Back from the server builder. They need a 2.5-inch hot-plug drive tray: the carrier that holds one SAS or SATA drive in a server's front bay, so that a technician can swap it from the aisle, without tools, while the server runs. One ships with every drive, 500,000 a year, so it must be cheap.

**Drive:** SFF-8201, up to 15 mm high, held by its four M3 side screws (ISO 7046, or wafer heads 6 x 1). It plugs straight into the backplane.

**Bay**, in mm from the seated drive's connector face:
- Tracks 76.5 apart, 12.3 high left, 13.1 right, 0.8 above the bay floor; roofed up to 90 forward, end stops level with the face.
- Metal floor and roof 17 apart; drive base 1 above the floor.
- Cage front 114.1 forward; left wall 0.8 thick. Behind a 2.6 bar, a window to pull against, 6 high, 10 long; 3 free outside.
- Four spring contacts 1.65 behind, 31.3 right of the drive's centre, 7 above its base: 3.3 V, ground, clock, data, 50 mA at most.

**Targets:**
- Plugging takes 25 N over the last 4.5 mm, plus up to 20 N of drag. The hand gives 20 N at most; the tray survives that both ways, for 100 swaps.
- Locks when home. One finger frees it within 3 mm and 8 N; the release resets itself.
- No rattle.
- 9 W leaves in the fans' air at 15 K rise. 40 % of the face open, air holes 5 mm across at most.
- Earthed before anything mates.
- Shows activity, sound, fault, locate and do-not-remove.
- 45 g without drive; closed front 5 mm proud of the cage at most.
- Combustible parts of 4 g and over to UL 94 V-0.

Dry data hall, 10 to 40 °C.

We have moulding, presswork, die casting, machining, plating, painting and electronics lines, and regular suppliers of springs, turned parts, extrusions, rubber, labels and cable.

---

**What the bay leaves me**

The tracks are 76.5 mm apart and the drive is 69.85 wide, so each side has 3.3 mm for structure, screw heads, springs and play. The work is 25 N of connector plus 20 N of drag, 45 N in all, from a hand that may give only 20 N. I need leverage, and whatever carries the lever's force must run back to the drive screws inside those 3.3 mm.

The tray also has to be a conductor. The drive, its screws and the cage must be joined electrically before the plug mates.

**Frame: plastic outside, steel inside**

A die-cast aluminium U would conduct, and its arms would weigh only about 14 g. But the rails must take up height play in the tracks. A bow 1 mm thick and about 18 mm long, pressed 0.3, strains by 12 x 1 x 0.3 / 18² = 1.1 %. Cast aluminium yields at about 0.2 %; PC-ABS takes it. An all-plastic U would flex, but then needs a separate metal path anyway.

So I line the U with 0.5 mm stainless 304 and put PC-ABS V0 rails outside it. The walls stand 70.2 apart, 0.35 more than the drive. The left rail is 2.2 thick and the right 2.5, 75.9 over both. Screw seats are sunk 1.1, so a 1 mm wafer head lies below the face. Each rail has a slotted bow above and below, standing 0.7 proud, so the given tracks press each by 0.3.

Across the bay 0.6 mm of play remains. Two leaf springs of 0.3 mm 301 strip in the right rail push the tray left. They stand 1.2 proud and are pressed about 0.6, which gives some 2 N each. Pushing left also keeps the lever's hook at a known distance from the wall it works on.

The left liner includes the cross bar behind the front block. The right liner carries a ledge 0.3 below the drive and a rear tab for the contacts. Two liners suit the press better than one large U, and they meet on half-sheared dowels.

**Getting 45 N out of a light hand**

A flap hinged along the bottom edge has at most about 14 mm of arm when it lies flat. To move 4.5 mm within 60 degrees its hook needs an arm of about 4.5 mm, a ratio of 3.1. That is 14.5 N before friction, and I allow about as much again for friction. It fails.

A lever lying across the front, hinged at the left, puts the hand about 50 mm from the pin and the hook about 7.4 mm: a ratio of 6.8, or 6.6 N before friction. I estimate 14 N with friction. The hook swings out through the cage's window and pulls against the bar; on opening, a heel pushes on the bar's front. The lever opens 55 degrees and moves the tray 5.5 mm.

At the full 20 N the hook sees 20 x 50 / 7.4 = 135 N, and the pin 155 N. The lever is PA6-GF30 V0, 2.8 thick with two ribs behind its waist. Where the waist begins, 820 N mm x 2.9 mm / 52 mm⁴ gives 46 MPa; at the worst place I estimate 56 MPa, half of yield. The pin is 2 mm stainless, knurled into the bezel's upper ear and free in the lever.

When the lever unplugs the drive it pulls the bezel away from the cross bar. Two 3 mm pegs behind the hinge take this: 155 N over 14.1 mm² is 11 MPa. Two 2 mm pegs hold the other end. From the cross bar the force turns one steel corner into the left wall. That corner also needs a window for the hook, which leaves 7.2 of its 12.2 mm of height. It is the weakest link in the load path.

**Lock and release**

The finger pushes rearward, but the lever must be held against swinging forward, so the motion has to turn sideways. A flexing catch 10 mm long and 1 mm thick, moved 1.8, would strain by 1.5 x 1 x 1.8 / 10² = 2.7 %, too much for repeated use in PC-ABS. I use a separate sprung latch, moved by two cam legs on the button. The cams turn 2.4 mm of press into 1.8 of slide. The latch overlaps the lever's tongue by 1.1, so it lets go after 1.5 mm. A torsion spring then swings the lever out until its heel meets the bar.

The latch spring also has to return the button through the same cams, so friction decides the materials: acetal latch, PA6 V0 button, PC-ABS bezel, no two alike.

**Earth, noise and air**

Fingers cut from the 0.5 liner are too stiff: 10 mm long and pressed 0.65, they would reach 1.5 x 193,000 x 0.5 x 0.65 / 10² = 940 MPa, far beyond soft 304. So a separate shield of 0.08 mm 301 lies behind the cross bar, with 14 fingers above, 14 below and 2 on the right. The upper and lower crests are inside the cage about 8 mm before home, while the plug mates only in the last 4.5.

Air passes the lever's narrow waist, the bezel's duct and 18 holes of 4 x 3. Ten ports between the fingers lead some of it over and under the drive. For 9 W at 15 K I need 9 / (1.2 x 1005 x 15) = 0.5 l/s.

**Lamps**

LEDs in the lever would need a cable across the hinge. I keep them on a board in the bezel and let the light cross the gap: five clear PC rods, then five light pipes on a smoked PC window in the lever, kept apart by black plastic. A four-part ring shows activity. The centre is green for sound, amber for fault, blue for locate and white for do-not-remove. A bought four-way polyimide cable, 134 mm long, runs along the right wall from the four-pad contact board. A loop in the bezel absorbs 2 mm of length either way.

**Making and assembling 500,000**

The volume pays for moulds and progressive dies. The rails come from two-plate moulds, so all their openings run straight across. Bezel and lever need slides, and their deep pockets and hub have 0.5 degree of draft. Liners, shield and leaf springs are stamped; coil springs are wound; the pin is cut from wire and knurled. Boards are populated in house.

The window is heat-staked into the lever. Lever and torsion spring go into the bezel's fork and the pin is pressed in. Button, then latch with its spring, then light guide, board and cable enter from behind. Liners and shield are stacked on the dowels and spot-welded, slid onto the bezel, and the pegs are heat-staked. The contact board is taped to the rear tab with conductive tape and the cable is stuck down and soldered. The leaf springs go into the right rail, and both rails press onto barbed tabs of the liners. The drive screws later clamp everything.

**Check against the brief**

The model doesn't yet have the four changes needed before release: it still has the too-small air opening, it names neither half-hard sheet for the left liner nor hard-drawn wire for the pin, and it has no cover over the hook's window.

- Drive, tracks and contacts: met on size: 70.2 for a drive of 70.1 at most, 75.9 in tracks of 76.5, pads 1.65 behind, 31.3 right and 7 up. Depth relies on the cage's end stops, as the tray has no shoulder of its own.
- Travel of 4.5 mm: met, 5.5. Hook outside the wall: met, about 2.3 of 3 mm.
- Hand force of 20 N: 14 N estimated, to be tested.
- Survival at 20 N both ways: lever and pegs have margin, and so, by estimate, do the bezel's ears (33 MPa, 0.6 of yield). The pin bends to about 78 N x 2.9 mm / 0.785 mm³ = 290 MPa, so its wire must be hard-drawn. The liner's soft corner may keep a set of a few hundredths of a millimetre, so the left liner needs half-hard sheet; to be tested, with the 100 swaps.
- Lock: met, the latch overlaps the tongue by 1.1 mm.
- Release: met on travel, 1.5 mm to let go and 2.4 in all, of 3. Force is estimated at 4 to 6 N. The return has only about 0.4 N in hand and would stick at a guide friction of about 0.42; to be tested. If it does, the cams must slide the latch further per press.
- Rattle: sprung sideways and in height, but not in depth; to be tested, including creep of the bows. Any rattle in depth calls for a spring between hook and bar.
- Air: missed. Holes and ports open about 260 mm², 24 % of the face, and the gaps beside the lever's waist only about 100 mm². That means 5 m/s at 0.5 l/s. A thinner waist would weaken the lever. The 15 K is to be tested. Before release, about 430 mm² (260 x 40 / 24) must be clear from the lever through to the drive, which takes a new layout of lever, duct and lamps, or the buyer must agree to a smaller opening.
- Air holes of 5 mm: met by the vents, 4.7 across their rounded corners. The hook's window in the corner is larger, a leak that misses the 5 mm. Before release it needs a cover that leaves the hook its way, or the buyer's consent.
- Earth first: met, by about 3 mm.
- Lamps: all five states shown. Current: met, 0.12 W / 3.3 V = 36 mA of 50 with every lamp lit.
- Mass: met, 36 g of 45. Front: met, 3.1 mm of 5 proud at the button.
- V-0: met for bezel, rails, lever and button, provided the grades bought are rated at walls of 0.8 mm, as the bezel thins to 0.9. Latch, window and light guide are small parts below 4 g.
- 10 to 40 °C: met if the 15 K holds, as 40 + 15 = 55 °C and PC-ABS softens above 80.
- Cost: not costed; to be priced at 500,000 a year before release.

One more point stays open: without a drive between them, the arms bend easily, so the packing needs a spacer there.

design.py (build123d, millimetres) builds the pieces and their assembly, and ends with product, the parts list, where each made piece names the folder of its shop programs. Its other words: bodies: what moves as one, the first standing still; joins: how the copies of a body hold; joints: a tree, each at 0 in the pose drawn; after: joints that move first; holds_by: the pair that keeps a setting, or hand, or load; flexible: thin and springy; stops: copies that meet at the end of a range; followers: pushed along until they touch; springs: their two ends; order: each copy with the way it comes from, and how far; show: about six seconds of the product at work; stands: false if it is held, hung or bolted down; mounted: what a wall, door or bench holds; set: formed after fitting; part_of: the larger machine; yearly: how many are made in a year; spec: the ratings, loads, sizes and flows of such a product; tools: tool points with their payload.

FILE: design.py
"""2.5-inch hot-plug drive tray. Large pieces share one origin, the middle of the tray's front, at the lever's face: x across, y to the rear, z up."""
from math import cos, radians, sin, tan

from build123d import *


# Drive seat, SFF-8201: 69.85 wide, M3 side holes 3 above the base
SEAT_X, SEAT_Z = 35.1, -7.5
SCREWS, WALL_HOLE, SCREW_HOLE = [(26 + along, SEAT_Z + 3) for along in (0, 76.6)], 3.6, 3.4
SCREW_HEAD, SCREW_SINK, SCREW_CONE = 6.2, 1.1, 0.55  # the drive's M3 screws, countersunk to ISO 7046 or with wafer heads of 6 x 1, lie under the rails' faces

# Front and mouldings
HALF_H, EDGE, ROOT_R, DRAFT = 7.2, 0.4, 0.3, 0.5

# Liners
SHEET, BACK = 0.5, 14
WALL_X, BAR_Y = SEAT_X + SHEET / 2, BACK + SHEET / 2
LEDGE_Z = SEAT_Z - 0.3 - SHEET / 2  # the drive's edge clears the ledge's bend
WALL_Y, LEFT_END, RIGHT_END = 17, 115.2, 113.5
STRAP, FLANGE_X, FLANGE_Y, FLANGE_Z = 6.1, (-34.5, 35.2), 5.2, HALF_H - SHEET / 2
FLANGE = [(FLANGE_X[0], BACK + SHEET), (FLANGE_X[0], 12.8), (-28, 7.4), (-28, FLANGE_Y), (FLANGE_X[1], FLANGE_Y), (FLANGE_X[1], BACK + SHEET)]  # its slanted end stiffens the corner
LEFT_CORNER = [(-WALL_X, WALL_Y), (-WALL_X, BAR_Y), (FLANGE_X[0], BAR_Y)]
CHANNEL = [(FLANGE_Y, -FLANGE_Z), (BAR_Y, -FLANGE_Z), (BAR_Y, FLANGE_Z), (FLANGE_Y, FLANGE_Z)]
GAP_Y, GAP_SIZE = 11.3, (2.6, 2)
HOOK_WINDOW, HOOK_WINDOW_X, HOOK_WINDOW_Y = 2.5, -31.4, 16
LEFT_Z, NOSE_H, TAIL_Y, TAIL_Z = (-6.9, 3.4), 5.6, 111, -6.2
LUG_AT, LUG_SIZE, TAIL_SLOT_AT, TAIL_SLOT = (107.3, 0.2), (2.2, 2.6), (111.1, -1.4), (2.8, 1.9)
TAB_W, TAB_ROOT, TAB_REACH, RELIEF = 2.4, 1, 1, 0.6
BARB, BARB_L, SLOT_W = 0.3, 0.8, TAB_W + 0.2  # each barb bites 0.2 into the end of its slot
LEFT_TABS = [(20.2, -5.4, 270), (64.5, -5.6, 270), (111.1, -5.1, 270), (111.1, 2.4, 90), (115.1, -1.4, 0)]  # y, z, way to the edge; the second stands in a notch, so that its slot keeps a wall
RIGHT_TABS = [(95.8, 3.4, 90), (21.5, 3.4, 90), (113.3, -4, 0)]
TAB = [(-TAB_ROOT, 0), (0, 0), (0, TAB_REACH)]
BARBS = [(BARB_L, TAB_W / 2 - 0.2), (0, TAB_W / 2 + BARB), (0, -TAB_W / 2 - BARB), (BARB_L, 0.2 - TAB_W / 2)]
VENT_X, VENT_Z, VENT_SIZE = [-23.1 + 4.6 * i for i in range(6)], (-3.6, 0, 3.6), (4, 3)
PEGS = {3: [(-29, -3.6), (-29, 3.6)], 2: [(22.2, -4.2), (22.2, 4.2)]}  # by diameter: the stout pair behind the hinge takes the lever's pull
PEG_PLAY, HEAD_SPREAD, HEAD_H = 0.25, 1.6, 0.9
DOWEL_D, DOWEL_H, DOWEL_HOLE, FOOT_DOWELS = 1.2, 0.3, 1.3, [(29.5, 1.5), (29.5, -4)]  # half-sheared

# Shield
FOIL, FOIL_R = 0.08, 0.6
PANEL_Y, PANEL_H = BACK + SHEET + FOIL / 2, 6.8
ROW_X, PITCH, FINGER_W, END_W, END_X = 1.75, 5.15, 3.5, 2.8, 32.15
FINGERS = [ROW_X + (i - 5.5) * PITCH for i in range(12)]
END_FINGERS = [ROW_X - END_X, ROW_X + END_X]
PANEL_X = (END_FINGERS[0] - END_W / 2, END_FINGERS[1] + END_W / 2)
GAPS = [x + PITCH / 2 for x in FINGERS[:-1]]
DUCT_GAPS = GAPS[:5]
FINGER, FINGER_R = [(PANEL_Y, PANEL_H), (PANEL_Y, 7.7), (10.4, 9.2), (4.3, 8), (3.6, 7.6)], [FOIL_R, 3, FOIL_R]
RIB_L, RIB_W, RIB_H, RIB_AT = 4.4, 0.6, 0.09, 3.5
SIDE_FINGER = [(PANEL_X[1], PANEL_Y), (36.1, PANEL_Y), (36.1, 16.6), (37.5, 16.6), (39.6, 11.7), (37.15, 4.8)]  # its root lies under the rail's face, so the cage's edge meets only the ramp
SIDE_Z, SIDE_W, SIDE_R = 3.6, 3, [FOIL_R] * 3 + [1.5 * FOIL_R]

# Ledge and contact tab of the right liner
FOOT_Y, TAB_Y, TAB_TOP, GUARD_Y, LEDGE_X = BACK + SHEET + FOIL + SHEET / 2, 117.2, 7.6, 119, (27.8, 34.3)
LEDGE = [(FOOT_Y, -2.6), (FOOT_Y, LEDGE_Z), (TAB_Y, LEDGE_Z), (TAB_Y, TAB_TOP), (GUARD_Y, TAB_TOP)]
LEDGE_BEND = [(LEDGE_X[1], LEDGE_Z), (WALL_X, LEDGE_Z), (WALL_X, -6.5)]
FOOT, FOOT_Z, RIGHT_FRONT = [(WALL_X, WALL_Y), (WALL_X, FOOT_Y), (24.3, FOOT_Y)], (-1.8, 4.8), 15.9
EAR, EAR_Z = [(LEDGE_X[1], TAB_Y), (WALL_X, TAB_Y), (WALL_X, GUARD_Y)], (4.2, 6.6)
HOLES_X, LEDGE_HOLES, LEDGE_HOLE, SIGHT_Z, SIGHT_D = 31.3, (29, 49), 3.5, 3.6, 2.6
BOARD_DOWELS = [(29.5, -5.2), (32.6, -5.2)]

# Rails and leaf springs
RAIL_IN, RAIL_MID, RAIL_OUT = SEAT_X + SHEET, 36.9, 38.1
RAIL_Y, TAPER_Y, RAIL_END, RAIL_BOTTOM, NOSE_RISE, NOSE_Y = 17.5, 110.5, 116.6, -7.3, 1.5, (21.5, 25.5)
RIGHT_TOP, LEFT_TOP, LEFT_OUT = 5, 4.2, 37.8
BOW_Y, BOW_L, BOW_RISE, BOW_WALL, BOW_SLOT = 40, 19, 0.7, 1, 0.7
LEAD_L, LEFT_LEAD, RIGHT_LEAD = 3, 1, 0.5  # lead-in on the outer faces
SLOT_H, SLOT_DEPTH = 1, 1.7
SEAM_Y, STRIP_Z, TONGUE_Y, TONGUE_H = 10.3, 5.3, 6.3, 1.6
LEAVES, LEAF_Z, LEAF_WINDOW, GROOVE = (46, 80.4), -3.2, (28.5, 3.2), 0.4
LEAF_T, LEAF_W, LEAF_L, LEAF_SPAN, LEAF_SLOPE, LEAF_R = 0.3, 3, 32, 26, 23, [1.5, 24, 1.5]
LEAF = [(0, -LEAF_L / 2), (0, -LEAF_SPAN / 2), (LEAF_SPAN / 2 * tan(radians(LEAF_SLOPE)), 0), (0, LEAF_SPAN / 2), (0, LEAF_L / 2)]

# Lever and hinge. Hook and heel straddle a bar 2.6 wide in the cage's wall of 0.8 and move the tray 5.5
PIVOT, OPEN, EAR_R = (-30.8, 6.3), 55, 4.1
PIN_D, PIN_L, PIN_HOLE, KNURL_D, KNURL_L = 2, 2 * HALF_H, 2.1, 2.2, 1.4
PIN = [(0, 0), (PIN_D / 2 - 0.2, 0), (PIN_D / 2, 0.3), (PIN_D / 2, PIN_L - KNURL_L - 0.2), (KNURL_D / 2, PIN_L - KNURL_L), (KNURL_D / 2, PIN_L), (0, PIN_L)]
LEVER_X, LEVER_T, WAIST_X, WAIST_H = (-37.5, 21.7), 2.8, (-23.2, 1.6), 3.6
HUB_R, HUB_H, HOOK_H, SHANK_Y, SLIT_H = 2.7, 5.45, 2.2, (5.2, 7.7), 1.6
HOOK_OUT, HOOK_TIP, THROAT_X = (-40.9, 6.2), (-39, 11), -38.6
SHOULDER_X, NECK_X, GROOVE_X = -36.4, -35, (19, 19.7)
HEEL = [(LEVER_X[0], 0.6), (-35.6, 1.4), (NECK_X, LEVER_T)]  # its face lies nearly flat on the bar as it starts to push
LABEL_X, LABEL_H, LABEL_CORNER = (-33.8, -24.8), 6.1, 3
LENS_X, LENS_D, RING_R, RING_GAP, LENS_PLAY = 10.2, 10, (3.2, 4.4), 1.2, 0.1
MASK_T, CENTRE_R, LENS_HEAD = 1.7, 1.4, (1.9, 0.4)
SPINE_Z, SPINE_Y = (4.6, 6), 4.1
CATCH_X, CATCH_Y, CATCH_H, CATCH_T, CATCH_GAP, CATCH_LEAD = 20.4, 5.5, 2.2, 1.8, 0.3, 1
WIRE, COIL_R, COILS, COIL_PITCH, LEG_ANGLES, PRELOAD = 0.4, 1.5, 5, 0.45, (35, -15), 85
WRAP = 360 * COILS + 180 - LEG_ANGLES[0] + LEG_ANGLES[1]

# Bezel, button and latch
FRONT, BLOCK_X, ROOM_H, SIDE_Y = LEVER_T + 0.1, 22.2, 5.55, 3.4
STOP_Y, HINGE_WALL, BUTT_X = 9.4, 12.4, -35.4
BUTTON_X, BUTTON_W, BUTTON_H, BUTTON_OUT, STROKE, PLAY = 28.7, 8.8, 4.9, 0.6, 2.4, 0.15
KEY_X, KEY_Y, KEY_W, KEY_Z, LEG_X, LEG_W = 30.1, 1.1, 4, 5.45, 29.8, 5.2
GATE_LUG, GATE_LUG_T = [(KEY_Y, -2.4), (3.4, -2), (3.4, 2), (KEY_Y, 2.4)], 1.2
POCKET_X, FACE_T, FLOOR, BOARD_ROOM, GUIDE_Y = (23.4, 35.75), 2, 3.5, (3.2, 21), 5.3
WEB_X, LATCH_END, CAM_Z, CAM_TIP, SPRING_Y = (23.5, 24.9), 33.4, 3.5, (29.4, 9), 8.5
CAM_SLOPE = 3 / 4  # the latch's travel to the button's
THROW = CAM_SLOPE * STROKE
SPRING_D, SPRING_WIRE, SPRING_L, SPRING_FREE = 4, 0.4, 10.9, 13.6

# Indicator
BOARD_T, BOARD_Y, BOARD_X, BOARD_H = 0.8, 13, (-6.7, 10.5), 5.3
LAMP, ROD_R, ROD_Y = 2.7, 1.05, 3.6
RING_LAMPS = [(LAMP, LAMP), (-LAMP, LAMP), (-LAMP, -LAMP), (LAMP, -LAMP)]
POSTS, POST_HOLE, POST_HEAD, GUIDE_PLATE = [(-5.2, 3.8), (5.2, -3.8)], 1.3, 1.8, (13.4, 2 * (ROOM_H - PLAY), 1.2)
CONTACT_SIZE, CONTACT_Y, CONTACT_Z = (7, 13), TAB_Y + SHEET / 2, -0.5
CONTACT_HOLES = [(x - HOLES_X, CONTACT_Z - z) for x, z in BOARD_DOWELS]
CABLE_T, CABLE_W, CABLE_PITCH, CABLE_X, CABLE_Z = 0.2, 2.5, 0.5, RAIL_IN + 0.1, 0.4
LOOP_X, LOOP_Y = (21.3, 22.9), 9

LIFT = FINGER[2][1] - 0.05  # the lower fingers stand on the floor


def bent(points, thick, radii=None):
    """Section of sheet along its middle line; the inside radii are one thickness unless given."""
    with BuildSketch() as section:
        with BuildLine():
            FilletPolyline(points, radius=[r + thick / 2 for r in radii or [thick] * (len(points) - 2)])
        trace(line_width=thick)
    return section.sketch


def block(x, y, z, mode=Mode.ADD):
    """A box between two values on each axis."""
    with Locations([(min(x), min(y), min(z))]):
        Box(*(abs(b - a) for a, b in (x, y, z)), align=Align.MIN, mode=mode)


def pocket(x, half_height, floor, mouth):
    """Cuts a drafted pocket along y, from its floor to its mouth."""
    plane = Plane(((x[0] + x[1]) / 2, floor, 0), x_dir=(1, 0, 0), z_dir=(0, mouth - floor, 0))
    with BuildSketch(plane) as section:
        RectangleRounded(x[1] - x[0], 2 * half_height, ROOT_R)
    extrude(section.sketch, abs(mouth - floor), taper=-DRAFT, mode=Mode.SUBTRACT)


def across(y):
    """The plane at depth y, seen from the front."""
    return Plane.XZ.offset(-y)


def tab_places(tabs):
    return [Location((y, z), way) for y, z, way in tabs]


def ring_arcs(play=0):
    """The four arcs of the activity ring."""
    with BuildSketch() as arcs:
        Circle(RING_R[1] + play)
        Circle(RING_R[0] - play, mode=Mode.SUBTRACT)
        with PolarLocations(0, 2, angular_range=180):
            Rectangle(LENS_D, RING_GAP - 2 * play, mode=Mode.SUBTRACT)
    return arcs.sketch


def rods(play=0):
    """Section of the light guide's rods, one for the centre and one for each arc."""
    with BuildSketch() as section:
        Circle(CENTRE_R + play)
        with Locations(RING_LAMPS):
            Circle(ROD_R + play)
    return section.sketch


def make_bezel(staked=True):
    ear_x, seat, way = PIVOT[0] - EAR_R, HALF_H - SHEET - 0.05, CATCH_H + 0.2
    with BuildPart() as bezel:
        with BuildSketch():
            Polygon((PIVOT[0], FRONT), (BLOCK_X, FRONT), (BLOCK_X, 0), (RAIL_OUT, 0), (RAIL_OUT, KEY_Y), (RAIL_OUT - 0.15, BACK), (BUTT_X, BACK), (ear_x, PIVOT[1]), align=None)
            with Locations(PIVOT):
                Circle(EAR_R)
        extrude(amount=HALF_H, both=True)
        chamfer(bezel.edges().group_by(Axis.Y)[0], EDGE)
        # Seats of the liner's flanges, of the side fingers and of the right rail's nose
        with BuildSketch(Plane.XY.offset(HALF_H), Plane.XY.offset(-HALF_H)):
            Polygon(*FLANGE, align=None)
            offset(amount=0.2, kind=Kind.INTERSECTION)
        extrude(amount=HALF_H - seat, both=True, mode=Mode.SUBTRACT)
        with BuildSketch(Plane.YZ.offset(FLANGE_X[0] - 0.2)):
            with Locations((BACK, seat), (BACK, -seat)):
                RegularPolygon(SHEET, 4)
        extrude(amount=FLANGE_X[1] - FLANGE_X[0] + 0.4, mode=Mode.SUBTRACT)
        with BuildSketch(across(SIDE_Y)):
            with Locations((RAIL_MID, STRIP_Z)):
                Rectangle(3, 3 * HALF_H, align=(Align.MIN, Align.MAX))
        extrude(amount=SIDE_Y - BACK, taper=-DRAFT, mode=Mode.SUBTRACT)
        block((RAIL_MID - 0.1, RAIL_OUT), (SEAM_Y, BACK), (0, HALF_H), Mode.SUBTRACT)
        # Fork and air duct; the rear wall carries the stop of the open lever
        pocket((ear_x - 1, BOARD_ROOM[0] - 1.2), ROOM_H, BACK, 0)
        with BuildSketch():
            Polygon((ear_x, PIVOT[1]), (-32, STOP_Y), (-30, STOP_Y), (-28, HINGE_WALL), (BOARD_ROOM[0], HINGE_WALL), (BOARD_ROOM[0], BACK), (BUTT_X, BACK), align=None)
            with Locations(Location(PIVOT, -OPEN) * Pos(0, SHANK_Y[1] - PIVOT[1])):
                Rectangle(PIVOT[0] - SHOULDER_X + 0.5, 8, align=Align.MAX, mode=Mode.SUBTRACT)
        extrude(amount=ROOM_H + 0.2, both=True)
        pocket((BUTT_X - 1, HOOK_WINDOW_X), HOOK_WINDOW, BACK, PIVOT[1])
        for x in ((VENT_X[0] - VENT_SIZE[0] / 2, VENT_X[2] + 1.8), (VENT_X[3] - 1.8, VENT_X[5] + VENT_SIZE[0] / 2)):
            block(x, (HINGE_WALL, BACK), (-5.2, 5.2), Mode.SUBTRACT)
        with BuildSketch():  # air also leaves between the fingers, over and under the drive
            with Locations([(x, GAP_Y) for x in DUCT_GAPS]):
                RectangleRounded(*GAP_SIZE, ROOT_R)
        extrude(amount=HALF_H, both=True, mode=Mode.SUBTRACT)
        with Locations(PIVOT):
            Cylinder(PIN_HOLE / 2, 2 * HALF_H, mode=Mode.SUBTRACT)
        # Room for the lever's ribs in front, and for light guide and board behind
        pocket((WAIST_X[1], CATCH_X), SPINE_Z[1] + 0.3, SPINE_Y + 0.1, FRONT)
        pocket(BOARD_ROOM, ROOM_H, GUIDE_Y, BACK)
        with BuildSketch(across(FRONT)):
            with Locations((LENS_X, 0)):
                add(rods(LENS_PLAY))
        extrude(amount=FRONT - GUIDE_Y, mode=Mode.SUBTRACT)
        # Funnel for the lever's tongue, ways of the latch and the button, and the spring's cradle
        with BuildSketch(Plane.YZ.offset(BLOCK_X)):
            Polygon((FRONT, -way - CATCH_LEAD), (GUIDE_Y, -way), (GUIDE_Y, way), (FRONT, way + CATCH_LEAD), align=None)
        extrude(amount=CATCH_X - CATCH_T - 0.4 - BLOCK_X, mode=Mode.SUBTRACT)
        pocket(POCKET_X, BUTTON_H + PLAY, FACE_T, BACK)
        block((POCKET_X[0] - 0.1, BUTTON_X), (FACE_T, FLOOR), (-CATCH_H, CATCH_H))
        pocket((CATCH_X, WEB_X[1]), way, FLOOR, BACK)
        pocket((KEY_X - KEY_W / 2 - PLAY, KEY_X + KEY_W / 2 + PLAY), KEY_Z + PLAY, KEY_Y, BACK)
        with BuildSketch(across(0)):
            with Locations((BUTTON_X, 0)):
                RectangleRounded(BUTTON_W + 2 * PLAY, 2 * (BUTTON_H + PLAY), 0.7)
        extrude(amount=-FLOOR, mode=Mode.SUBTRACT)
        with BuildSketch(Plane.YZ.offset(POCKET_X[1] + 0.2)):
            Polygon((FACE_T, -3.3), (SPRING_Y + 2, -3.2), (SPRING_Y + 2, 3.2), (FACE_T, 3.3), align=None)
            with Locations((SPRING_Y + 2, 0)):
                SlotCenterToCenter(4, SPRING_D + 0.2, mode=Mode.SUBTRACT)
        extrude(amount=-1)
        # Pegs, heat-staked behind the shield
        for d, places in PEGS.items():
            with Locations(across(BACK)), Locations(places):
                Cylinder(d / 2, SHEET + FOIL + HEAD_H * (1 if staked else HEAD_SPREAD**2), align=(Align.CENTER, Align.CENTER, Align.MAX))
            if d == max(PEGS):
                fillet(bezel.edges(Select.LAST).filter_by(GeomType.CIRCLE).group_by(Axis.Y)[0], PEG_PLAY)
            if staked:
                with Locations(across(BACK + SHEET + FOIL + HEAD_H / 2)), Locations(places):
                    Cylinder(HEAD_SPREAD * d / 2, HEAD_H)
    return bezel.part

def make_lever():
    (left, right), slope, lip = LEVER_X, HALF_H - WAIST_H, CATCH_Y + CATCH_GAP
    with BuildPart() as lever:
        with BuildSketch(across(0)):
            upper = [(right, HALF_H), (WAIST_X[1] + slope, HALF_H), (WAIST_X[1], WAIST_H), (WAIST_X[0], WAIST_H), (WAIST_X[0] - slope, HALF_H), (left, HALF_H)]
            Polygon(*upper, *[(x, -z) for x, z in reversed(upper)], align=None)
        extrude(amount=-LEVER_T)
        chamfer(lever.edges().group_by(Axis.Y)[0].sort_by(Axis.X)[1:], EDGE)
        # Heel, and the scoop that clears the bezel's ears
        with BuildSketch():
            Polygon(*HEEL, (left, LEVER_T), align=None)
            with Locations(PIVOT):
                Circle(EAR_R + 0.3)
        extrude(amount=HALF_H, both=True, taper=-DRAFT, mode=Mode.SUBTRACT)
        # Label field and grip groove
        with BuildSketch(across(0)) as field:
            with Locations((LABEL_X[0], 0)):
                Rectangle(LABEL_X[1] - LABEL_X[0], 2 * LABEL_H, align=(Align.MIN, Align.CENTER))
            chamfer(field.vertices().group_by(Axis.X)[-1], LABEL_CORNER)
        extrude(amount=-0.25, mode=Mode.SUBTRACT)
        block(GROOVE_X, (0, 0.5), (-HALF_H, HALF_H), Mode.SUBTRACT)
        # Hub with its stop shoulder, and the cam hook
        with BuildSketch():
            Polygon((NECK_X, 2.4), (-33.5, 2.4), (-34, SHANK_Y[0]), (PIVOT[0], SHANK_Y[0]), (PIVOT[0], SHANK_Y[1]), (SHOULDER_X, SHANK_Y[1]), (SHOULDER_X, SHANK_Y[0]), align=None)
            with Locations(PIVOT):
                Circle(HUB_R)
        extrude(amount=HUB_H, both=True, taper=DRAFT)
        with BuildSketch() as hook:
            with BuildLine():
                Polyline(HOOK_TIP, (THROAT_X, 10.8), (THROAT_X, SHANK_Y[1]), (NECK_X, SHANK_Y[1]), (NECK_X, LEVER_T), (-38, SHANK_Y[0]), (-40.5, SHANK_Y[0]), (HOOK_OUT[0], 5.6), HOOK_OUT)
                RadiusArc(HOOK_OUT, HOOK_TIP, 22)
            make_face()
            fillet([v for v in hook.vertices() if abs(v.X - THROAT_X) < 1 and v.Y < 8], 2 * ROOT_R)
        extrude(amount=HOOK_H, both=True)
        # Two ribs run from the hub along the waist, with the spring between them, and on past the window
        with BuildSketch():
            Polygon((-29.5, 4.5), (-27.4, 2.4), (WAIST_X[1], 2.4), (WAIST_X[1], SPINE_Y), (-22, 5), (PIVOT[0], 8.2), align=None)
        extrude(amount=WAIST_H - 0.2, both=True)
        with BuildSketch(across(LEVER_T)):
            (inner, outer), end = SPINE_Z, CATCH_X - CATCH_T
            Polygon((WAIST_X[1], SLIT_H), (6, inner), (end, inner), (end, outer), (4.4, outer), (WAIST_X[1], WAIST_H - 0.2), align=None)
            mirror(about=Plane.XZ)
        extrude(amount=LEVER_T - SPINE_Y)
        block((PIVOT[0] - HUB_R, WAIST_X[1]), (LEVER_T, BACK), (-SLIT_H, SLIT_H), Mode.SUBTRACT)
        with Locations(PIVOT):
            Cylinder(PIN_HOLE / 2, 2 * HALF_H, mode=Mode.SUBTRACT)
        # Tongue with a ramped lip for the latch, tapered above and below to find its funnel
        with BuildSketch():
            Polygon((CATCH_X - CATCH_T, LEVER_T), (CATCH_X, LEVER_T), (CATCH_X, lip), (right, lip), (right, lip + 0.5), (right - 1.5, lip + 2), (CATCH_X - CATCH_T, lip + 2), align=None)
        extrude(amount=CATCH_H, both=True)
        with BuildSketch(Plane.YZ.offset(right)):
            Polygon((lip + 0.5, CATCH_H), (lip + 2, CATCH_H - CATCH_LEAD), (lip + 2, CATCH_H), align=None)
            mirror(about=Plane.XZ)
        extrude(amount=CATCH_X - CATCH_T - right, mode=Mode.SUBTRACT)
        # Seat of the window; its black floor keeps the five lights apart
        with Locations(across(0)), Locations((LENS_X, 0)):
            Hole(LENS_D / 2 + LENS_PLAY, LEVER_T - MASK_T)
        with BuildSketch(across(0)):
            with Locations((LENS_X, 0)):
                add(ring_arcs(LENS_PLAY))
                Circle(CENTRE_R + LENS_PLAY)
        extrude(amount=-LEVER_T, mode=Mode.SUBTRACT)
    return lever.part


def make_window(staked=True):
    radius, head = LENS_HEAD
    with BuildPart() as window:
        with BuildSketch(Plane.XY.offset(MASK_T)):
            Circle(LENS_D / 2)
        extrude(amount=LEVER_T - MASK_T - 0.05)
        chamfer(window.edges().sort_by(Axis.Z)[-1], 0.25)
        with BuildSketch(window.faces().sort_by(Axis.Z)[-1]):
            add(ring_arcs())
        extrude(amount=-0.15, mode=Mode.SUBTRACT)
        # Each arc and the centre reach back through the lever as light pipes; the centre's is heat-staked
        with BuildSketch(Plane.XY.offset(MASK_T)):
            add(ring_arcs())
        extrude(amount=-MASK_T - head)
        with BuildSketch(Plane.XY.offset(MASK_T)):
            Circle(CENTRE_R)
        extrude(amount=-MASK_T - head * (1 if staked else (radius / CENTRE_R) ** 2))
        if staked:
            Cylinder(radius, head, align=(Align.CENTER, Align.CENTER, Align.MAX))
    return window.part


def make_button():
    with BuildPart() as button:
        with BuildSketch(across(KEY_Y)):
            with Locations((BUTTON_X, 0)):
                RectangleRounded(BUTTON_W, 2 * BUTTON_H, 0.6)
        extrude(amount=KEY_Y + BUTTON_OUT)
        chamfer(button.edges().group_by(Axis.Y)[0], EDGE)
        # Two legs with cams; their keys guide the button and keep it in
        x, y = CAM_TIP
        with BuildSketch(across(KEY_Y)):
            with Locations((LEG_X, (CAM_Z + BUTTON_H) / 2), (LEG_X, -(CAM_Z + BUTTON_H) / 2)):
                Rectangle(LEG_W, BUTTON_H - CAM_Z)
            with Locations((KEY_X, KEY_Z - 0.5), (KEY_X, 0.5 - KEY_Z)):
                Rectangle(KEY_W, 1)
        extrude(amount=KEY_Y - y, taper=DRAFT)
        with BuildSketch():
            Polygon((x, y), (x + 5 * CAM_SLOPE, y - 5), (x + 5 * CAM_SLOPE, y), align=None)
        extrude(amount=HALF_H, both=True, mode=Mode.SUBTRACT)
        # A lug takes the gate behind the bezel's face, clear of the opening in which the cap slides
        with BuildSketch(Plane.YZ.offset(BUTTON_X + BUTTON_W / 2)):
            Polygon(*GATE_LUG, align=None)
        extrude(amount=-GATE_LUG_T)
    return button.part


def make_latch():
    (x, y), front, rear = CAM_TIP, FLOOR + 0.1, BACK - 0.1
    with BuildPart() as latch:
        with BuildSketch(across(SPRING_Y)):
            with Locations((WEB_X[0], 0)):
                Rectangle(LATCH_END - WEB_X[0], 2 * BUTTON_H, align=(Align.MIN, Align.CENTER))
            with Locations((WEB_X[1], 0)):
                RectangleRounded(10, 2 * CAM_Z, ROOT_R, align=(Align.MIN, Align.CENTER), mode=Mode.SUBTRACT)
        extrude(amount=rear - SPRING_Y, both=True, taper=DRAFT)
        # Cam faces for the button's legs; their floor ends the stroke
        with BuildSketch():
            Polygon((WEB_X[0], 0), (x + 5, 0), (x + 5, y - 3), (x + 3 * CAM_SLOPE, y - 3), (x - THROW, y + STROKE), (WEB_X[1], y + STROKE), (WEB_X[1], front), (WEB_X[0], front), align=None)
        extrude(amount=HALF_H, both=True, mode=Mode.SUBTRACT)
        # Ramped nose, spring spigot and a notch over the cable
        with BuildSketch():
            Polygon((CATCH_X + 0.2, CATCH_Y), (CATCH_X + 0.2, front + 1.4), (CATCH_X + 1.6, front), (WEB_X[0] + 0.2, front), (WEB_X[0] + 0.2, CATCH_Y), align=None)
        extrude(amount=CATCH_H, both=True)
        with BuildSketch(Plane.YZ.offset(WEB_X[1] - 0.1)):
            with Locations((SPRING_Y, 0)):
                Circle(SPRING_D / 2 - SPRING_WIRE - 0.2)
        extrude(amount=1.6)
        chamfer(latch.edges().filter_by(GeomType.CIRCLE).sort_by(Axis.X)[-1], EDGE)
        block(WEB_X, (BOARD_Y - 0.4, BACK), (CABLE_Z - CABLE_W / 2 - 0.4, CABLE_Z + CABLE_W / 2 + 0.4), Mode.SUBTRACT)
    return latch.part


def make_latch_spring():
    with BuildPart() as spring:
        with BuildSketch():
            Circle(SPRING_D / 2)
            Circle(SPRING_D / 2 - SPRING_WIRE, mode=Mode.SUBTRACT)
        extrude(amount=SPRING_L)
    return spring.part


def spring_legs():
    """Root and tip of the lever spring's legs about the pivot: one lies on the bezel's rear wall, one on the lever's back."""
    legs, height = [], WRAP / 360 * COIL_PITCH
    for side, angle, wall in zip((1, -1), map(radians, LEG_ANGLES), (HINGE_WALL, LEVER_T)):
        root = Vector(-side * COIL_R * sin(angle), side * COIL_R * cos(angle), -side * height / 2)
        length = (wall - PIVOT[1] - side * WIRE / 2 * cos(angle) - root.Y) / sin(angle)
        legs.append((root, root + Vector(cos(angle), sin(angle)) * length))
    return legs


def make_lever_spring():
    with BuildPart() as spring:
        with BuildSketch():
            Circle(COIL_R + WIRE / 2 + 0.01)
            Circle(COIL_R - WIRE / 2 - 0.01, mode=Mode.SUBTRACT)
        extrude(amount=spring_legs()[1][0].Z + WIRE / 2 + 0.01, both=True)
        for root, tip in spring_legs():
            with BuildSketch(Plane(root, z_dir=tip - root)):
                Circle(WIRE / 2)
            extrude(amount=(tip - root).length)
    return spring.part


def make_pin():  # its knurled end, drawn at the mean diameter, cuts into the upper ear
    with BuildPart() as pin:
        with BuildSketch(Plane.XZ):
            Polygon(*PIN, align=None)
        revolve()
    return pin.part


def make_light_guide(staked=True):
    plate, board, peg, head = GUIDE_PLATE[2], BOARD_Y - BOARD_T - GUIDE_Y, POST_HOLE - 0.2, BACK - BOARD_Y
    with BuildPart() as guide:
        with BuildSketch():
            RectangleRounded(*GUIDE_PLATE[:2], 0.6)
        extrude(amount=-plate)
        # Each rod runs from its LED through a hole of its own in the bezel to the window
        extrude(rods(), GUIDE_Y - ROD_Y, taper=DRAFT)
        with BuildSketch(Plane.XY.offset(-plate)):
            add(rods())
        extrude(amount=plate - board + 1.1, taper=DRAFT)
        # Two posts, whose pegs are staked behind the board by a tool that stops on the plate; the heads bear on the cross bar
        with BuildSketch(Plane.XY.offset(-plate)):
            with Locations(POSTS):
                Circle(1)
        extrude(amount=plate - board, taper=DRAFT)
        with BuildSketch(Plane.XY.offset(-board)):
            with Locations(POSTS):
                Circle(peg / 2)
        extrude(amount=-BOARD_T - head * (1 if staked else (POST_HEAD / peg) ** 2))
        if staked:
            with Locations([(x, y, -board - BOARD_T - head / 2) for x, y in POSTS]):
                Cylinder(POST_HEAD / 2, head)
    return guide.part


def make_indicator_board():
    with BuildPart() as board:
        with BuildSketch():
            with Locations((BOARD_X[0], 0)):
                Rectangle(BOARD_X[1] - BOARD_X[0], 2 * BOARD_H, align=(Align.MIN, Align.CENTER))
            with Locations(POSTS):
                Circle(POST_HOLE / 2, mode=Mode.SUBTRACT)
        extrude(amount=BOARD_T)
    return board.part


def make_contact_board():
    with BuildPart() as board:
        with BuildSketch():
            Rectangle(*CONTACT_SIZE)
            with Locations(CONTACT_HOLES):
                Circle(DOWEL_HOLE / 2, mode=Mode.SUBTRACT)
        extrude(amount=BOARD_T)
    return board.part


def make_flat_cable():
    front, rear = BOARD_Y + CABLE_T / 2, CONTACT_Y + BOARD_T + CABLE_T / 2
    loop = [(LOOP_X[0], front), (LOOP_X[0], LOOP_Y), (LOOP_X[1], LOOP_Y), (LOOP_X[1], front)]  # takes up 2 mm of length either way
    with BuildPart() as cable:
        with BuildSketch(Plane.XY.offset(CABLE_Z)):
            add(bent([(LENS_X + BOARD_X[1] - 3.4, front), *loop, (CABLE_X, front), (CABLE_X, rear), (HOLES_X + 0.5, rear)], CABLE_T, [0.6] * 6))
        extrude(amount=CABLE_W / 2, both=True)
    return cable.part


def finger(width, ribbed):
    with BuildPart() as leaf:
        with BuildSketch(Plane.YZ):
            add(bent(FINGER, FOIL, FINGER_R))
        extrude(amount=width / 2, both=True)
        if ribbed:
            crest, knee = Vector(0, *FINGER[2]), Vector(0, *FINGER[3])
            slope = Plane(crest + (knee - crest).normalized() * RIB_AT, x_dir=crest - knee, z_dir=(crest - knee).cross(Vector(-1, 0, 0)))
            for side, mode in ((1, Mode.ADD), (-1, Mode.SUBTRACT)):
                with BuildSketch(slope.offset(side * FOIL / 2)):
                    SlotOverall(RIB_L + 2 * RIB_H, RIB_W + 2 * RIB_H)
                extrude(amount=RIB_H, taper=45, mode=mode)
    return leaf.part


def panel_holes():
    """Vents and peg holes, alike in the shield and the cross bar."""
    with BuildSketch() as holes:
        with Locations([(x, z) for x in VENT_X for z in VENT_Z]):
            RectangleRounded(*VENT_SIZE, 0.4)
        for d, places in PEGS.items():
            with Locations(places):
                Circle((d + PEG_PLAY) / 2)
    return holes.sketch


def dowels(face, places):
    """Half-shears dowels out of the rear of a sheet whose front lies at depth face."""
    for y, mode in ((face + SHEET, Mode.ADD), (face, Mode.SUBTRACT)):
        with Locations(across(y + DOWEL_H / 2)), Locations(places):
            Cylinder(DOWEL_D / 2, DOWEL_H, mode=mode)


def make_shield():
    with BuildPart() as shield:
        with BuildSketch(across(PANEL_Y)):
            with Locations((ROW_X, 0)):
                Rectangle(PANEL_X[1] - PANEL_X[0], 2 * PANEL_H)
            add(panel_holes(), mode=Mode.SUBTRACT)
            with Locations(FOOT_DOWELS):
                Circle(DOWEL_HOLE / 2, mode=Mode.SUBTRACT)
        extrude(amount=FOIL / 2, both=True)
        for row, leaf in ((FINGERS, finger(FINGER_W, True)), (END_FINGERS, finger(END_W, False))):
            with Locations([Location((x, 0, 0), (0, turn, 0)) for x in row for turn in (0, 180)]):
                add(leaf)
        with BuildSketch(Plane.XY.offset(SIDE_Z), Plane.XY.offset(-SIDE_Z)):
            add(bent(SIDE_FINGER, FOIL, SIDE_R))
        extrude(amount=SIDE_W / 2, both=True)
    return shield.part


def wall(outline, tabs):
    """A liner's side wall in y and z, with the drive's screw holes and a notch round each tab."""
    with BuildSketch() as flat:
        Polygon(*outline, align=None)
        with Locations(SCREWS):
            Circle(WALL_HOLE / 2, mode=Mode.SUBTRACT)
        with Locations([place * Pos(-TAB_ROOT, 0) for place in tab_places(tabs)]):
            Rectangle(4, TAB_W + 2 * (BARB + RELIEF), align=(Align.MIN, Align.CENTER), mode=Mode.SUBTRACT)
    return flat.sketch


def left_wall():
    (low, high), step = LEFT_Z, LEFT_TABS[0][0]
    outline = [(WALL_Y, -STRAP), (step, -STRAP), (step, low), (TAIL_Y, low), (TAIL_Y, TAIL_Z), (LEFT_END, TAIL_Z), (LEFT_END, high), (26.2, high), (23.3, NOSE_H), (WALL_Y, STRAP)]
    with BuildSketch() as flat:
        add(wall(outline, LEFT_TABS))
        with Locations(LUG_AT):
            RectangleRounded(*LUG_SIZE, 0.3, mode=Mode.SUBTRACT)
        with Locations(TAIL_SLOT_AT):
            RectangleRounded(*TAIL_SLOT, 0.3, mode=Mode.SUBTRACT)
    return flat.sketch


def right_wall():
    low, (foot_low, top) = LEDGE_BEND[2][1], FOOT_Z
    return wall([(RIGHT_FRONT, low), (RIGHT_END, low), (RIGHT_END, top), (WALL_Y, top), (WALL_Y, foot_low), (RIGHT_FRONT, foot_low)], RIGHT_TABS)


def barbed_tabs(side, tabs):
    """Adds the tabs that hold a rail. In each one's plane x points to the wall's edge and y outward."""
    with BuildPart(mode=Mode.PRIVATE) as tab:
        with BuildSketch():
            add(bent(TAB, SHEET))
        extrude(amount=TAB_W / 2, both=True)
        with BuildSketch(Plane.YZ):
            with Locations((TAB_REACH, 0)):
                Polygon(*BARBS, align=None)
        extrude(amount=SHEET / 2, both=True)
    ways = [Vector(0, cos(radians(way)), sin(radians(way))) for _, _, way in tabs]
    with Locations([Plane((side * WALL_X, y, z), x_dir=way, z_dir=way.cross(Vector(side, 0, 0))) for (y, z, _), way in zip(tabs, ways)]):
        add(tab.part)


def make_left_liner():
    with BuildPart() as liner:
        with BuildSketch(Plane.YZ.offset(-WALL_X)):
            add(left_wall())
        extrude(amount=SHEET / 2, both=True)
        barbed_tabs(-1, LEFT_TABS)
        # Corner with a window for the cam hook, and the cross bar, whose flanges lie over and under the bezel
        with BuildSketch():
            add(bent(LEFT_CORNER, SHEET))
        extrude(amount=STRAP, both=True)
        with BuildSketch(Plane.YZ.offset(FLANGE_X[0])):
            add(bent(CHANNEL, SHEET))
        extrude(amount=FLANGE_X[1] - FLANGE_X[0])
        block((-RAIL_IN, HOOK_WINDOW_X), (BACK, HOOK_WINDOW_Y), (-HOOK_WINDOW, HOOK_WINDOW), Mode.SUBTRACT)
        dowels(BACK, FOOT_DOWELS)
        with BuildSketch(across(BAR_Y)):
            add(panel_holes())
        extrude(amount=SHEET, both=True, mode=Mode.SUBTRACT)
        with BuildSketch():
            with Locations([(x, GAP_Y) for x in GAPS]):
                RectangleRounded(*GAP_SIZE, 0.3)
            Polygon(*FLANGE[1:4], (FLANGE_X[0], FLANGE_Y), align=None)
        extrude(amount=HALF_H, both=True, mode=Mode.SUBTRACT)
    return liner.part

def make_right_liner():
    with BuildPart() as liner:
        with BuildSketch(Plane.YZ.offset(WALL_X)):
            add(right_wall())
        extrude(amount=SHEET / 2, both=True)
        barbed_tabs(1, RIGHT_TABS)
        # Ledge under the drive, turned up as a foot in front and as the contact tab, with its lip, behind
        with BuildSketch(across(RIGHT_FRONT)):
            add(bent(LEDGE_BEND, SHEET))
        extrude(amount=RIGHT_FRONT - RIGHT_END)
        with BuildSketch(Plane.YZ.offset(LEDGE_X[0])):
            add(bent(LEDGE, SHEET))
        extrude(amount=LEDGE_X[1] - LEDGE_X[0])
        fillet(liner.edges().filter_by(Axis.Z).group_by(Axis.Y)[-1], 0.25)
        # The wall's own foot, and the ear that guards the contact board
        for path, (low, high) in ((FOOT, FOOT_Z), (EAR, EAR_Z)):
            with BuildSketch(Plane.XY.offset(low)):
                add(bent(path, SHEET))
            extrude(amount=high - low)
        with Locations([(HOLES_X, y, LEDGE_Z) for y in LEDGE_HOLES]):
            Hole(LEDGE_HOLE / 2, SHEET)
        with Locations(across(TAB_Y)), Locations((HOLES_X, SIGHT_Z)):
            Hole(SIGHT_D / 2, SHEET)
        # Holes in the feet for the cross bar's dowels, and dowels for the contact board
        with Locations(across(FOOT_Y)), Locations(FOOT_DOWELS):
            Hole(DOWEL_HOLE / 2, SHEET)
        dowels(CONTACT_Y - SHEET, BOARD_DOWELS)
    return liner.part


def rail(side, out, top, lead, nose, tabs, slot_depth):
    """What both rails share: the tapered end, two sprung bows, the screw seats and slots for the liner's barbed tabs."""
    with BuildPart() as bar:
        with BuildSketch(Plane.YZ.offset(side * RAIL_IN)):
            Polygon((RAIL_Y, RAIL_BOTTOM), (TAPER_Y, RAIL_BOTTOM), (RAIL_END, RAIL_BOTTOM + 1), (RAIL_END, top - 0.8), (TAPER_Y, top), (NOSE_Y[1], top), (NOSE_Y[0], top + NOSE_RISE), *nose, align=None)
            for z, up in ((top, 1), (RAIL_BOTTOM, -1)):
                with BuildLine():
                    bow = ThreePointArc((BOW_Y - BOW_L / 2, z), (BOW_Y, z + up * BOW_RISE), (BOW_Y + BOW_L / 2, z))
                    Line(bow @ 0, bow @ 1)
                make_face()
                inward = Pos(0, -up * (BOW_WALL + BOW_SLOT / 2))
                SlotArc(inward * bow.trim(0.02, 0.98), BOW_SLOT, mode=Mode.SUBTRACT)
        extrude(amount=side * (out - RAIL_IN))
        with BuildSketch(Plane.YZ.offset(side * out)):
            with Locations(SCREWS):
                Circle(SCREW_HEAD / 2)
                Polygon((-4.2, -2.9), (4.2, -2.9), (SCREW_HEAD / 2, -1), (SCREW_HEAD / 2, 0), (-SCREW_HEAD / 2, 0), (-SCREW_HEAD / 2, -1), align=None)
        extrude(amount=-side * SCREW_SINK, mode=Mode.SUBTRACT)
        with Locations([Plane((side * (out - SCREW_SINK), y, z), z_dir=(side, 0, 0)) for y, z in SCREWS]):
            CounterSinkHole(SCREW_HOLE / 2, SCREW_HOLE / 2 + SCREW_CONE, out - RAIL_IN, counter_sink_angle=90)
        with BuildSketch(Plane.YZ.offset(side * RAIL_IN)):
            with Locations(tab_places(tabs)):
                Rectangle(SLOT_H, SLOT_W)
        extrude(amount=side * slot_depth, mode=Mode.SUBTRACT)
        with BuildSketch():
            Polygon((side * out, RAIL_END - LEAD_L), (side * out, RAIL_END), (side * (out - lead), RAIL_END), align=None)
        extrude(amount=HALF_H, both=True, mode=Mode.SUBTRACT)
    return bar.part


def make_left_rail():
    front = 11.6
    nose = [(BACK, LEFT_TOP + NOSE_RISE), (front, 5), (front, HOOK_WINDOW), (HOOK_WINDOW_Y, HOOK_WINDOW), (HOOK_WINDOW_Y, -HOOK_WINDOW), (front, -HOOK_WINDOW), (front, -NOSE_H)]
    with BuildPart() as left:
        add(rail(-1, LEFT_OUT, LEFT_TOP, LEFT_LEAD, nose, LEFT_TABS, LEFT_OUT - RAIL_IN))
        with BuildSketch():
            Polygon((-LEFT_OUT, front), (1 - LEFT_OUT, front), (-LEFT_OUT, 19), align=None)
        extrude(amount=-RAIL_BOTTOM, both=True, mode=Mode.SUBTRACT)
        with BuildSketch(Plane.YZ.offset(-RAIL_IN)):
            with Locations(LUG_AT):
                RectangleRounded(LUG_SIZE[0] - 0.2, LUG_SIZE[1] - 0.2, 0.3)
        extrude(amount=SHEET - 0.1)
    return left.part


def make_right_rail():
    nose = [(RAIL_Y, RIGHT_TOP + NOSE_RISE), (BACK + 0.5, HALF_H), (SEAM_Y + 0.1, HALF_H), (SEAM_Y + 0.1, STRIP_Z), (RAIL_Y, STRIP_Z), (RAIL_Y, TONGUE_H), (TONGUE_Y, TONGUE_H), (TONGUE_Y, -TONGUE_H), (RAIL_Y, -TONGUE_H)]
    with BuildPart() as right:
        add(rail(1, RAIL_OUT, RIGHT_TOP, RIGHT_LEAD, nose, RIGHT_TABS, SLOT_DEPTH))
        # Tongue and top strip reach along the bezel, round the side fingers
        block((RAIL_IN, RAIL_MID), (0, RAIL_Y), (-TONGUE_H, TONGUE_H), Mode.SUBTRACT)
        block((RAIL_IN, RAIL_MID), (0, BACK + 0.1), (STRIP_Z, HALF_H), Mode.SUBTRACT)
        with BuildSketch(Plane.YZ.offset(RAIL_IN)):
            with Locations([(y, LEAF_Z) for y in LEAVES]):
                RectangleRounded(*LEAF_WINDOW, 0.4)
            with Locations(tab_places(RIGHT_TABS[:1])):
                Rectangle(SLOT_H, SLOT_W)
        extrude(amount=RAIL_OUT - RAIL_IN, mode=Mode.SUBTRACT)
        # Groove for the cable and, walled off from it, seats in which the springs' feet slide
        with BuildSketch(Plane.YZ.offset(RAIL_IN)):
            with Locations((0, CABLE_Z)):
                Rectangle(RAIL_END, CABLE_W + 0.4, align=(Align.MIN, Align.CENTER))
            with Locations([(y, LEAF_Z) for y in LEAVES]):
                Rectangle(LEAF_L + 1, LEAF_WINDOW[1])
        extrude(amount=GROOVE, mode=Mode.SUBTRACT)
    return right.part


def make_leaf_spring():
    with BuildPart() as leaf:
        with BuildSketch():
            add(bent(LEAF, LEAF_T, LEAF_R))
        extrude(amount=LEAF_W / 2, both=True)
    return leaf.part


if __name__ == "__main__":
    tray, leaf_spring = Location((0, 0, LIFT)), make_leaf_spring()
    assembly = Compound(children=[
        tray * make_bezel(),  # Bezel-1
        tray * make_left_liner(),  # Left liner-1
        tray * make_right_liner(),  # Right liner-1
        tray * make_shield(),  # Shield-1
        tray * make_left_rail(),  # Left rail-1
        tray * make_right_rail(),  # Right rail-1
        *[Location((RAIL_IN + LEAF_T / 2, y, LIFT + LEAF_Z)) * leaf_spring for y in LEAVES],  # Leaf spring
        tray * make_lever(),  # Lever-1
        Location((LENS_X, LEVER_T, LIFT), (90, 0, 0)) * make_window(),  # Window-1
        Location((*PIVOT, LIFT - PIN_L / 2)) * make_pin(),  # Pivot pin-1
        Location((*PIVOT, LIFT)) * make_lever_spring(),  # Lever spring-1
        tray * make_button(),  # Button-1
        tray * make_latch(),  # Latch-1
        Location((WEB_X[1], SPRING_Y, LIFT), (0, 90, 0)) * make_latch_spring(),  # Latch spring-1
        Location((LENS_X, GUIDE_Y, LIFT), (90, 0, 0)) * make_light_guide(),  # Light guide-1
        Location((LENS_X, BOARD_Y, LIFT), (90, 0, 0)) * make_indicator_board(),  # Indicator board-1
        Location((HOLES_X, CONTACT_Y, LIFT + CONTACT_Z), (-90, 0, 0)) * make_contact_board(),  # Contact board-1
        tray * make_flat_cable(),  # Flat cable-1
    ])

BLACK, STEEL, SPRING_STEEL = "#35322f plastic", "stainless steel", "stainless spring steel 301"
HINGE = Vector(*PIVOT, LIFT)
product = {
    "name": "2.5-inch hot-plug drive tray",
    "yearly": 500000,
    "pieces": {
        "Bezel": {"folder": "bezel", "material": "PC-ABS V0", "finish": BLACK, "set": True},
        "Left liner": {"folder": "left_liner", "material": "stainless steel 304", "finish": STEEL},
        "Right liner": {"folder": "right_liner", "material": "stainless steel 304", "finish": STEEL},
        "Shield": {"folder": "shield", "material": SPRING_STEEL, "finish": STEEL, "flexible": True},
        "Left rail": {"folder": "left_rail", "material": "PC-ABS V0", "finish": BLACK},
        "Right rail": {"folder": "right_rail", "material": "PC-ABS V0", "finish": BLACK},
        "Leaf spring": {"folder": "leaf_spring", "material": SPRING_STEEL, "finish": STEEL, "flexible": True},
        "Lever": {"folder": "lever", "material": "PA6-GF30 V0", "finish": BLACK},
        "Window": {"folder": "window", "material": "PC", "finish": "#404042 plastic", "set": True},  # smoked, so that the lamps shine through
        "Pivot pin": {"folder": "pivot_pin", "material": "stainless steel 304", "finish": STEEL},
        "Lever spring": {"folder": "lever_spring", "material": SPRING_STEEL, "finish": STEEL},
        "Button": {"folder": "button", "material": "PA6 V0", "finish": "#a8303e plastic"},  # unlike both bezel and latch, so that it slides freely and the latch's cams return it
        "Latch": {"folder": "latch", "material": "acetal (POM)", "finish": BLACK},
        "Latch spring": {"folder": "latch_spring", "material": SPRING_STEEL, "finish": STEEL},
        "Light guide": {"folder": "light_guide", "material": "PC", "finish": "clear", "set": True},
        "Indicator board": {"folder": "indicator_board", "material": "FR4", "finish": "green plastic"},
        "Contact board": {"folder": "contact_board", "material": "FR4", "finish": "#c07820 plastic"},
        "Flat cable": {"bought": "polyimide flat flexible cable, 4 ways at 0.5 mm, 134 mm, adhesive-backed, solder ends on opposite sides", "material": "polyimide", "finish": "#c07820 plastic", "grams": 0.2, "flexible": True},
    },
    "bodies": {"tray": ["Bezel-1"], "lever": ["Lever-1", "Window-1"], "button": ["Button-1"], "latch": ["Latch-1"]},
    "joins": [
        ["Bezel-1", "Left liner-1", "stake"], ["Bezel-1", "Shield-1", "stake"],
        ["Left liner-1", "Shield-1", "weld"], ["Right liner-1", "Shield-1", "weld"],  # on the dowels; two spot welds in the wall's foot and one in the ledge's go through all three sheets, made with a cranked electrode
        ["Left rail-1", "Left liner-1", "press"], ["Right rail-1", "Right liner-1", "press"], ["Pivot pin-1", "Bezel-1", "press"],  # on barbs, and on the knurl
        ["Window-1", "Lever-1", "stake"], ["Light guide-1", "Indicator board-1", "stake"],
        ["Flat cable-1", "Indicator board-1", "solder"], ["Flat cable-1", "Contact board-1", "solder"], ["Flat cable-1", "Right liner-1", "glue"],
        ["Contact board-1", "Right liner-1", "glue"],  # conductive tape ties the circuit's ground to the steel, which the fingers earth before the pads meet
    ],
    "joints": [
        {"name": "button", "type": "slide", "on": "tray", "moves": "button", "at": [BUTTON_X, 0, LIFT], "axis": [0, 1, 0], "range": [0, STROKE]},
        {"name": "latch", "type": "slide", "on": "tray", "moves": "latch", "at": [WEB_X[1], SPRING_Y, LIFT], "axis": [1, 0, 0], "range": [0, THROW]},
        {"name": "lever", "type": "hinge", "on": "tray", "moves": "lever", "at": HINGE, "axis": [0, 0, -1], "range": [0, OPEN], "after": {"button": STROKE}, "holds_by": ["Latch-1", "Lever-1"]},
    ],
    "stops": [
        {"joint": "button", "at": 0, "between": ["Button-1", "Bezel-1"]}, {"joint": "button", "at": STROKE, "between": ["Button-1", "Latch-1"]},
        {"joint": "lever", "at": 0, "between": ["Lever-1", "Bezel-1"]}, {"joint": "lever", "at": OPEN, "between": ["Lever-1", "Bezel-1"]},  # shut, it has 0.4 of play between bezel and latch
    ],
    "followers": [{"joint": "latch", "between": ["Latch-1", "Button-1", "Lever-1"], "toward": -1}],
    "springs": [
        {"copy": "Latch spring-1", "from": ["latch", [WEB_X[1], SPRING_Y, LIFT]], "to": ["tray", [WEB_X[1] + SPRING_L, SPRING_Y, LIFT]]},
        {"copy": "Lever spring-1", "from": ["tray", HINGE + spring_legs()[0][1]], "to": ["lever", HINGE + spring_legs()[1][1]]},
    ],
    "order": [
        {"put": ["Bezel-1"]},
        {"group": "handle", "steps": [{"put": ["Lever-1"]}, {"put": ["Window-1"], "from": [0, -1, 0], "travel": 6}, {"put": ["Lever spring-1"], "from": [0, 1, 0], "travel": 12}]},
        {"put": ["@handle"], "from": [0, -1, 0], "travel": 16},
        {"put": ["Pivot pin-1"], "from": [0, 0, 1], "travel": 16},
        {"put": ["Button-1"], "from": [0, 1, 0], "travel": 18},
        {"group": "sprung latch", "steps": [{"put": ["Latch-1"]}, {"put": ["Latch spring-1"], "from": [1, 0, 0], "travel": 4}]},
        {"put": ["@sprung latch"], "path": [[THROW, 0, 0], [0, 14, 0]]},
        {"group": "indicator", "steps": [{"put": ["Light guide-1"]}, {"put": ["Indicator board-1"], "from": [0, 1, 0], "travel": 5}, {"put": ["Flat cable-1"], "from": [0, 1, 0], "travel": 5}]},
        {"put": ["@indicator"], "from": [0, 1, 0], "travel": 15},
        {"group": "steel", "steps": [{"put": ["Left liner-1"]}, {"put": ["Shield-1"], "from": [0, 1, 0], "travel": 14}, {"put": ["Right liner-1"], "from": [0, 1, 0], "travel": 10}]},
        {"put": ["@steel"], "from": [0, 1, 0], "travel": 16},
        {"put": ["Contact board-1"], "from": [0, 1, 0], "travel": 5},  # the cable's free tail is held aside until now, then stuck along the wall and soldered by hot bar
        {"group": "sprung rail", "steps": [{"put": ["Right rail-1"]}, {"put": ["Leaf spring-1", "Leaf spring-2"], "from": [-1, 0, 0], "travel": 6}]},
        {"put": ["@sprung rail"], "from": [1, 0, 0], "travel": 8},
        {"put": ["Left rail-1"], "from": [-1, 0, 0], "travel": 8},
    ],
    "show": [
        {"light": True, "seconds": 1}, {"move": {"button": STROKE}, "seconds": 0.6}, {"move": {"lever": OPEN}, "seconds": 1.2}, {"move": {"button": 0}, "seconds": 0.6},
        {"move": {"lever": 8}, "seconds": 1.4}, {"move": {"lever": 0}, "seconds": 1.2},
    ],
    "stands": False, "part_of": "server drive cage", "mounted": ["Left rail-1", "Right rail-1"],
    "spec": {
        "mates": [["Left liner-1", "drive 2.5 bay"]],
        "swap": {"pull": [0, -1, 0], "grip": "Lever-1", "release": "button", "tools": False},
        "air": {"in": [0, -1, 0], "watts": 9, "rise": 15},
        "volts": 3.3, "watts": 0.12, "size": [81, 120, 18], "grams": 36,
        "work": [{"drive": "button", "by": "finger", "out": "latch", "travel": THROW, "newtons": 1}],
        "loads": [{"joint": "lever", "newton_metres": 1.05}],
    },
}
